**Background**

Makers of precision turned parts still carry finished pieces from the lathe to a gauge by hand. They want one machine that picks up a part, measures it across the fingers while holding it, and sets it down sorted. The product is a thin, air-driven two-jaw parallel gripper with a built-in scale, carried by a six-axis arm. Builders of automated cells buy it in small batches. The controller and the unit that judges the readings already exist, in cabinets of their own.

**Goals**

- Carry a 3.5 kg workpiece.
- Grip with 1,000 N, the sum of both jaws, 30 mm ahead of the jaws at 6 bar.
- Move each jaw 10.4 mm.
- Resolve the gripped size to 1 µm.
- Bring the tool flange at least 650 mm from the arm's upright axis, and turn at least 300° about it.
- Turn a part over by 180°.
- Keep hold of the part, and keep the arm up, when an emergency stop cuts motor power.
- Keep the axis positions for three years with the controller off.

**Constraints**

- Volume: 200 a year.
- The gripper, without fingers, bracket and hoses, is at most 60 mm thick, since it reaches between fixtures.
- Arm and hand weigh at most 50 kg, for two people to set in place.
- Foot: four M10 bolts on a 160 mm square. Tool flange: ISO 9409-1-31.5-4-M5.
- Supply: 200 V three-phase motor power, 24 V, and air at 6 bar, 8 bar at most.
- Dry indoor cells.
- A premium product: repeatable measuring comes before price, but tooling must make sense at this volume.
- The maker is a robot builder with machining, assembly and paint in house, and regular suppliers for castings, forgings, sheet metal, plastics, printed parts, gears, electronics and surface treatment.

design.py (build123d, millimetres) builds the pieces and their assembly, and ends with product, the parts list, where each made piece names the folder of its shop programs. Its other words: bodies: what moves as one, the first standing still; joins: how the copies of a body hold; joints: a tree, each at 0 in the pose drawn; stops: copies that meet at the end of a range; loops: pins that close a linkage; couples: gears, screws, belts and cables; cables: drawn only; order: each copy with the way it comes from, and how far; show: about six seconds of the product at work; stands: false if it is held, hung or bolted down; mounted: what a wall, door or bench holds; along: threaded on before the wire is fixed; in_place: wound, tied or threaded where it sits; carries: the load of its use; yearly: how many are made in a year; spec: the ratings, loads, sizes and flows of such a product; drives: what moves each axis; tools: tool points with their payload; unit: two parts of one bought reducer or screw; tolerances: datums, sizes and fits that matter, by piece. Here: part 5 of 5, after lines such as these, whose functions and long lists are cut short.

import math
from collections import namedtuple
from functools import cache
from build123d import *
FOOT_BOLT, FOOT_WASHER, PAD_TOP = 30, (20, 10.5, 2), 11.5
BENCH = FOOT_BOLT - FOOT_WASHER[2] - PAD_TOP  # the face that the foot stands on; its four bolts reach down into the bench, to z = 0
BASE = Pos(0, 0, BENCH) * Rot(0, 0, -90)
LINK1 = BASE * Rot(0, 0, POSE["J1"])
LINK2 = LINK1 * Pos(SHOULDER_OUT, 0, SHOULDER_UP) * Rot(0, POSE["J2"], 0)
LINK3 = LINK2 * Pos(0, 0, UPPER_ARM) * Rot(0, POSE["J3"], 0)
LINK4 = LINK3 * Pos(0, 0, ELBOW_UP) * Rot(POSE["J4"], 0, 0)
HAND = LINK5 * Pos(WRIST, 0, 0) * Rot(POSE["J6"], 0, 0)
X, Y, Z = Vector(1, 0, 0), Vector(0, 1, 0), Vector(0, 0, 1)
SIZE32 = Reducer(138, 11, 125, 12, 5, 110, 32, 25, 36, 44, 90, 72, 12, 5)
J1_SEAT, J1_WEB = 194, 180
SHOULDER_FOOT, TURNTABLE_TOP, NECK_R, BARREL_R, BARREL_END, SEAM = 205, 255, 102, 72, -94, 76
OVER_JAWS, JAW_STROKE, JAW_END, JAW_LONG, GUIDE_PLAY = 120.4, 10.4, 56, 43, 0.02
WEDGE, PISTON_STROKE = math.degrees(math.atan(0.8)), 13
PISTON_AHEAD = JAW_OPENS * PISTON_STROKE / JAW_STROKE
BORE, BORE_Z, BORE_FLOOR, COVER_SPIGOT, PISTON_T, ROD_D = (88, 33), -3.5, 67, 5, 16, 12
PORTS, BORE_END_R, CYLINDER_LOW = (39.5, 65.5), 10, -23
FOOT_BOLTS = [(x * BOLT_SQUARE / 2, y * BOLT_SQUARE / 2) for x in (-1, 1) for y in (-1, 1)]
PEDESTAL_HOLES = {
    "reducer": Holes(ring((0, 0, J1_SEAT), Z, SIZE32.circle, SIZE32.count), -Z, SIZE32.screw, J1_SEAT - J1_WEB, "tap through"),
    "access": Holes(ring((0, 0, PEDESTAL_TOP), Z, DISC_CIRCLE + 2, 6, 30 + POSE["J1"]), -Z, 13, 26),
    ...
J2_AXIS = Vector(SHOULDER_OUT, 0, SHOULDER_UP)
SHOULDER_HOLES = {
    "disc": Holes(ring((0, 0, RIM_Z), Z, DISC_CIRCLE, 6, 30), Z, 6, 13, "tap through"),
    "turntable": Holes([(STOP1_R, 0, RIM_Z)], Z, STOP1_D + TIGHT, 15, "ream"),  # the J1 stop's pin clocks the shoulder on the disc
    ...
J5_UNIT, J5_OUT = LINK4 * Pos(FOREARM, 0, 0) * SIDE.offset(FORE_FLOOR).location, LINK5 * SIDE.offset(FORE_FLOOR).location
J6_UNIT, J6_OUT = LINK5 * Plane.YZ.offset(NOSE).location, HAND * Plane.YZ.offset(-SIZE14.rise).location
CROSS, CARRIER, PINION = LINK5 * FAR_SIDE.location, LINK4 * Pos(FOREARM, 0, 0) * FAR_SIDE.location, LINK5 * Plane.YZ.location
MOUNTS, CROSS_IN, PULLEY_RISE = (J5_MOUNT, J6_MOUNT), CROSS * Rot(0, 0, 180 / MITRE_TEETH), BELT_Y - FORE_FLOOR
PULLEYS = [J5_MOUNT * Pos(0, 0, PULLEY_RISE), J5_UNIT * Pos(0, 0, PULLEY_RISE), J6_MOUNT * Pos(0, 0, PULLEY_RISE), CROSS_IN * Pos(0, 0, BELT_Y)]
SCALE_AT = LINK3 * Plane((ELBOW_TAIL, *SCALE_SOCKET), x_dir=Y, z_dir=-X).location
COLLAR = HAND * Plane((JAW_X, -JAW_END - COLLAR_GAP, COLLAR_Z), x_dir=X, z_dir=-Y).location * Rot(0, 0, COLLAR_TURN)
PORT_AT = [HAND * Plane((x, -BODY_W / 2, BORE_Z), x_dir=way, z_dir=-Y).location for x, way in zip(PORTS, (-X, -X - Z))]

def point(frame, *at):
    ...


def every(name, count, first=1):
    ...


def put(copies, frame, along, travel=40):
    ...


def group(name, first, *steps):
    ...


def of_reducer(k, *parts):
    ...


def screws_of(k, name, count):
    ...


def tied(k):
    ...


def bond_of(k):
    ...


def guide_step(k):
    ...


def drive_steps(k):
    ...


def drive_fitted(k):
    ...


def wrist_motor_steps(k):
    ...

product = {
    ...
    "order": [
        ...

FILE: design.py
        *[{"put": [f"Foot {part}-{k}"], "path": [[0, 0, FOOT_BOLT + 4], point(BASE, x / 2, y / 2, -BENCH)]} for part in ("washer", "bolt") for k, (x, y) in enumerate(FOOT_BOLTS, 1)],
        *drive_steps(2), *drive_fitted(2), put(["J2 stop pin-1", "Grease screw-1", "Screw plug-1"], LINK1, Y),
        group("arm", "Upper arm-1", guide_step(2), guide_step(3), put(every("J2 buffer", 2) + every("J3 buffer", 2), LINK2, -Y), *[put(copy, LINK2, Y, 70) for copy in bond_of(5)]),
        put("@arm", LINK2, Y, 60), put(every("J2 output screw", 12), LINK2, Y, 90), *tied(2),
        *drive_steps(3), *drive_steps(4), group("elbow", "Elbow housing-1", *drive_fitted(3), put("J3 stop pin-1", LINK3, Y), *drive_fitted(4)),
        put("@elbow", LINK3, -Y, 60), put(every("J3 output screw", 12), LINK2, Y, 90), *tied(3),
        group("fork", "Forearm-1", guide_step(4)), put("@fork", LINK4, X), put(every("J4 output screw", 8), LINK4, X, 260), *tied(4), put("Hole plug-1", LINK4, X, 150), *wrist_motor_steps(1), *wrist_motor_steps(2),
        group("J5 unit", of_reducer(5, "housing", "output", "input"), put(["J5 flange pin-1", "J5 output pin-1"], J5_UNIT, -Z)),
        put("Wrist housing-1", LINK4, X, 120), put("@J5 unit", J5_UNIT, Z), put(every("J5 flange screw", 8), J5_UNIT, Z), put(every("J5 output screw", 8), CROSS, Z, 80),
        group("J6 unit", ["J6 reducer housing-1", "Tool flange-1", "J6 reducer input-1"], put(["J6 flange pin-1", "Gear shim-1"], PINION, -Z), put("Mitre gear-1", PINION, -Z), put("Gear screw, thread lock-1", PINION, X, 15)),
        put("@J6 unit", J6_UNIT, Z, 70), put(every("J6 flange screw", 8), J6_UNIT, Z),
        group("hub", "Wrist hub-1", put(["Cross outer ring-1", "Cross inner ring-1"], CROSS, -Z), put(["Cross outer ring-2", "Cross inner ring-2"], CROSS, Z), put("Cross shaft-1", CROSS, -Z, 50), put("Mitre gear-2", CROSS, -Z), put("Gear screw, thread lock-2", CROSS_IN, X, 30)),
        put("@hub", CROSS, Z, 60), put(every("Hub screw, thread lock", 4), CROSS, Z), put(["Support outer ring-1", "Support inner ring-1"], CROSS, Z), put("Bearing carrier-1", CROSS, Z), put(every("Carrier screw", 8), CROSS, Z),
        *[step for k in (2, 4) for step in (put(f"Plain pulley-{k // 2}", PULLEYS[k - 1], Z), put(f"Pulley screw, thread lock-{k}", PULLEYS[k - 1], X, 15))],
        {"put": ["J5 belt-1"], "in_place": "wound"}, {"put": ["J6 belt-1"], "in_place": "wound"},  # each is hooked over its motor's pulley, slid on to the plain one, and tensioned at the motor plate's slots
        put("Air plate-1", LINK4, Z), put(every("Air plate screw, thread lock", 3), LINK4, Z), put(every("Air elbow", 2), LINK4, Z), put("Tall air elbow-1", LINK4, Z),
        *[step for k, side in ((1, Y), (2, -Y)) for step in (put(f"Forearm cover-{k}", LINK4, side), put(screws_of(k, "Forearm cover screw", 5), LINK4, side))],
        group("valve", "Valve cover-1", put("Solenoid valve-1", LINK3, -Z), put(every("Valve screw", 2), LINK3, Z)), put("@valve", LINK3, Z), put(every("Valve cover screw", 2), LINK3, Z), put("Lead clip-1", LINK3, Z),
        group("rear cover", "Elbow rear cover-1", put("Signal socket-2", SCALE_AT, Z), put("Panel nut-3", SCALE_AT, -Z)), put("@rear cover", LINK3, -X), put(every("Rear cover screw", 4), LINK3, -X, 50),
        put("Elbow side cover-1", LINK3, -Y), put(every("Side cover screw", 4), LINK3, -Y), put("Shoulder cover-1", LINK1, -Y), put(every("Shoulder cover screw", 4), LINK1, -Y),
        put(["Lower arm cover-1", "Upper arm cover-1", *every("Blanking screw", 2)], LINK2, Y), put(every("Arm cover screw", 6), LINK2, Y),
        group("adapter", "Adapter-1", put("Flange pin-1", HAND, X)), put("@adapter", HAND, X), put("Bracket back-1", HAND, X), put(every("Tool screw", 4), HAND, X),
        group("sole", "Bracket sole-1", put(every("Mount pin", 2) + every("Sole pin", 2), HAND, Z)), put("@sole", HAND, -Z), put(every("Sole screw", 4), HAND, -Z),
        group("left jaw", "Left jaw-1", put("Magnetic scale-1", HAND, -Z)), group("right jaw", "Right jaw-1", put("Collar pin-1", COLLAR, Z), put("Magnetic scale-2", HAND, -Z)),
        group("piston", "Piston-1", put("Switch magnet-1", HAND, X), put("Piston seal-1", HAND, X), put("Sealing ring-2", HAND, X), put("Piston rod-1", HAND, X)),
        group("cylinder cover", "Cylinder cover-1", put("Cover seal-1", HAND, X)),
        group("gripper", "Gripper body-1", put("Rod seal-1", HAND, -X, 60), put("Rod bush-1", HAND, -X, 60), put("@left jaw", HAND, Y, 60), put("@right jaw", HAND, -Y, 60), put("Plunger-1", HAND, -Z),
              put("@piston", HAND, -X, 70), put("Sealing ring-1", HAND, -X), put("Piston screw, thread lock-1", HAND, -X, 80), put("@cylinder cover", HAND, -X), put(every("Cylinder screw", 4), HAND, -X),
              put("Centre cover-1", HAND, Z), put(every("Centre cover screw", 4), HAND, Z), put(every("Read head", 2), HAND, -Z), put(every("Read head screw", 2), HAND, -Z), put("Plunger lid-1", HAND, -Z), put(every("Lid screw", 2), HAND, -Z),
              put(every("Speed controller", 2), HAND, -Y), *[put(copy, HAND, -Y) for copy in ("Clamp spacer-1", "Lead clamp-1", "Clamp washer-1", "Clamp screw-1")]),
        put("@gripper", HAND, Z, 60), put(every("Mount screw", 3), HAND, Z, 50), put(every("Locating sleeve", 4), HAND, Z),
        put("Stop collar-1", COLLAR, Z), put("Collar screw, thread lock-1", COLLAR, X, 15), put(["Left finger-1", "Right finger-1"], HAND, Z), put(every("Finger screw", 4), HAND, Z)],
    "show": [
        {"move": {"piston": PISTON_AHEAD}, "seconds": 0.4}, {"move": {"piston": PISTON_AHEAD - PISTON_STROKE}, "seconds": 0.5},
        {"move": {"J2": -50, "J3": 15, "J5": 20}, "seconds": 1.1}, {"move": {"J1": 75, "J4": 60, "J5": 55, "J6": 125}, "seconds": 1.3},
        {"move": {"J2": -25, "J3": 25, "J4": 0, "J5": 50, "J6": 35}, "seconds": 1}, {"move": {"piston": PISTON_AHEAD}, "seconds": 0.4},
        {"move": {"J1": 0, "J2": 0, "J3": 0, "J4": 0, "J5": 0, "J6": 0, "piston": 0}, "seconds": 1.4}],
    "tolerances": {  # the hole of each large diamond pin is reamed in the holding that cuts its pilot, and is measured from it
        name: {"general": "ISO 2768-mK", "datums": [list(face), list(pilot)], "features": [{"at": list(holes.spots[0] + holes.along * 3), "d": holes.d, "size": "H7", "position": 0.03}]} for name, holes, face, pilot in (
            ("Pedestal", PEDESTAL_HOLES["dowel"], (SIZE32.od / 2, 0, J1_SEAT), (SIZE32.body / 2, 0, J1_SEAT - 5)),
            ("Shoulder", SHOULDER_HOLES["dowel"], J2_AXIS + Vector(SIZE32.od / 2, SEAM, 0), J2_AXIS + Vector(SIZE32.body / 2, SEAM - 5, 0)))},
    "stands": False,
    "mounted": ["Pedestal-1", *every("Foot bolt", 4), *every("Foot pin", 2)],
    "carries": [{"on": ["Left finger-1", "Right finger-1"], "newtons": 35}],
    "spec": {
        "grams": 38200,  # an estimate: 35 kg of arm, and 3.2 kg for the hand with its bracket
        "work": [{"drive": "piston", "by": "fluid", "out": "left jaw", "travel": JAW_STROKE, "newtons": 1000, "rated": 1300}],  # the sum of both jaws, 30 mm ahead of them; about 900 N in the fingers' scoops
        "flows": [{"of": "air", "bar": 6, "in": point(port, 9, 0, 7.5), "out": point(HAND, x, -40, BORE_Z), "bore": 2} for port, x in zip(PORT_AT, PORTS)],
        "loads": [{"in": "Gripper body-1", "bar": 8}], "mates": [["Tool flange-1", "PCD 31.5"], ["Pedestal-1", "holes 160"]]}}
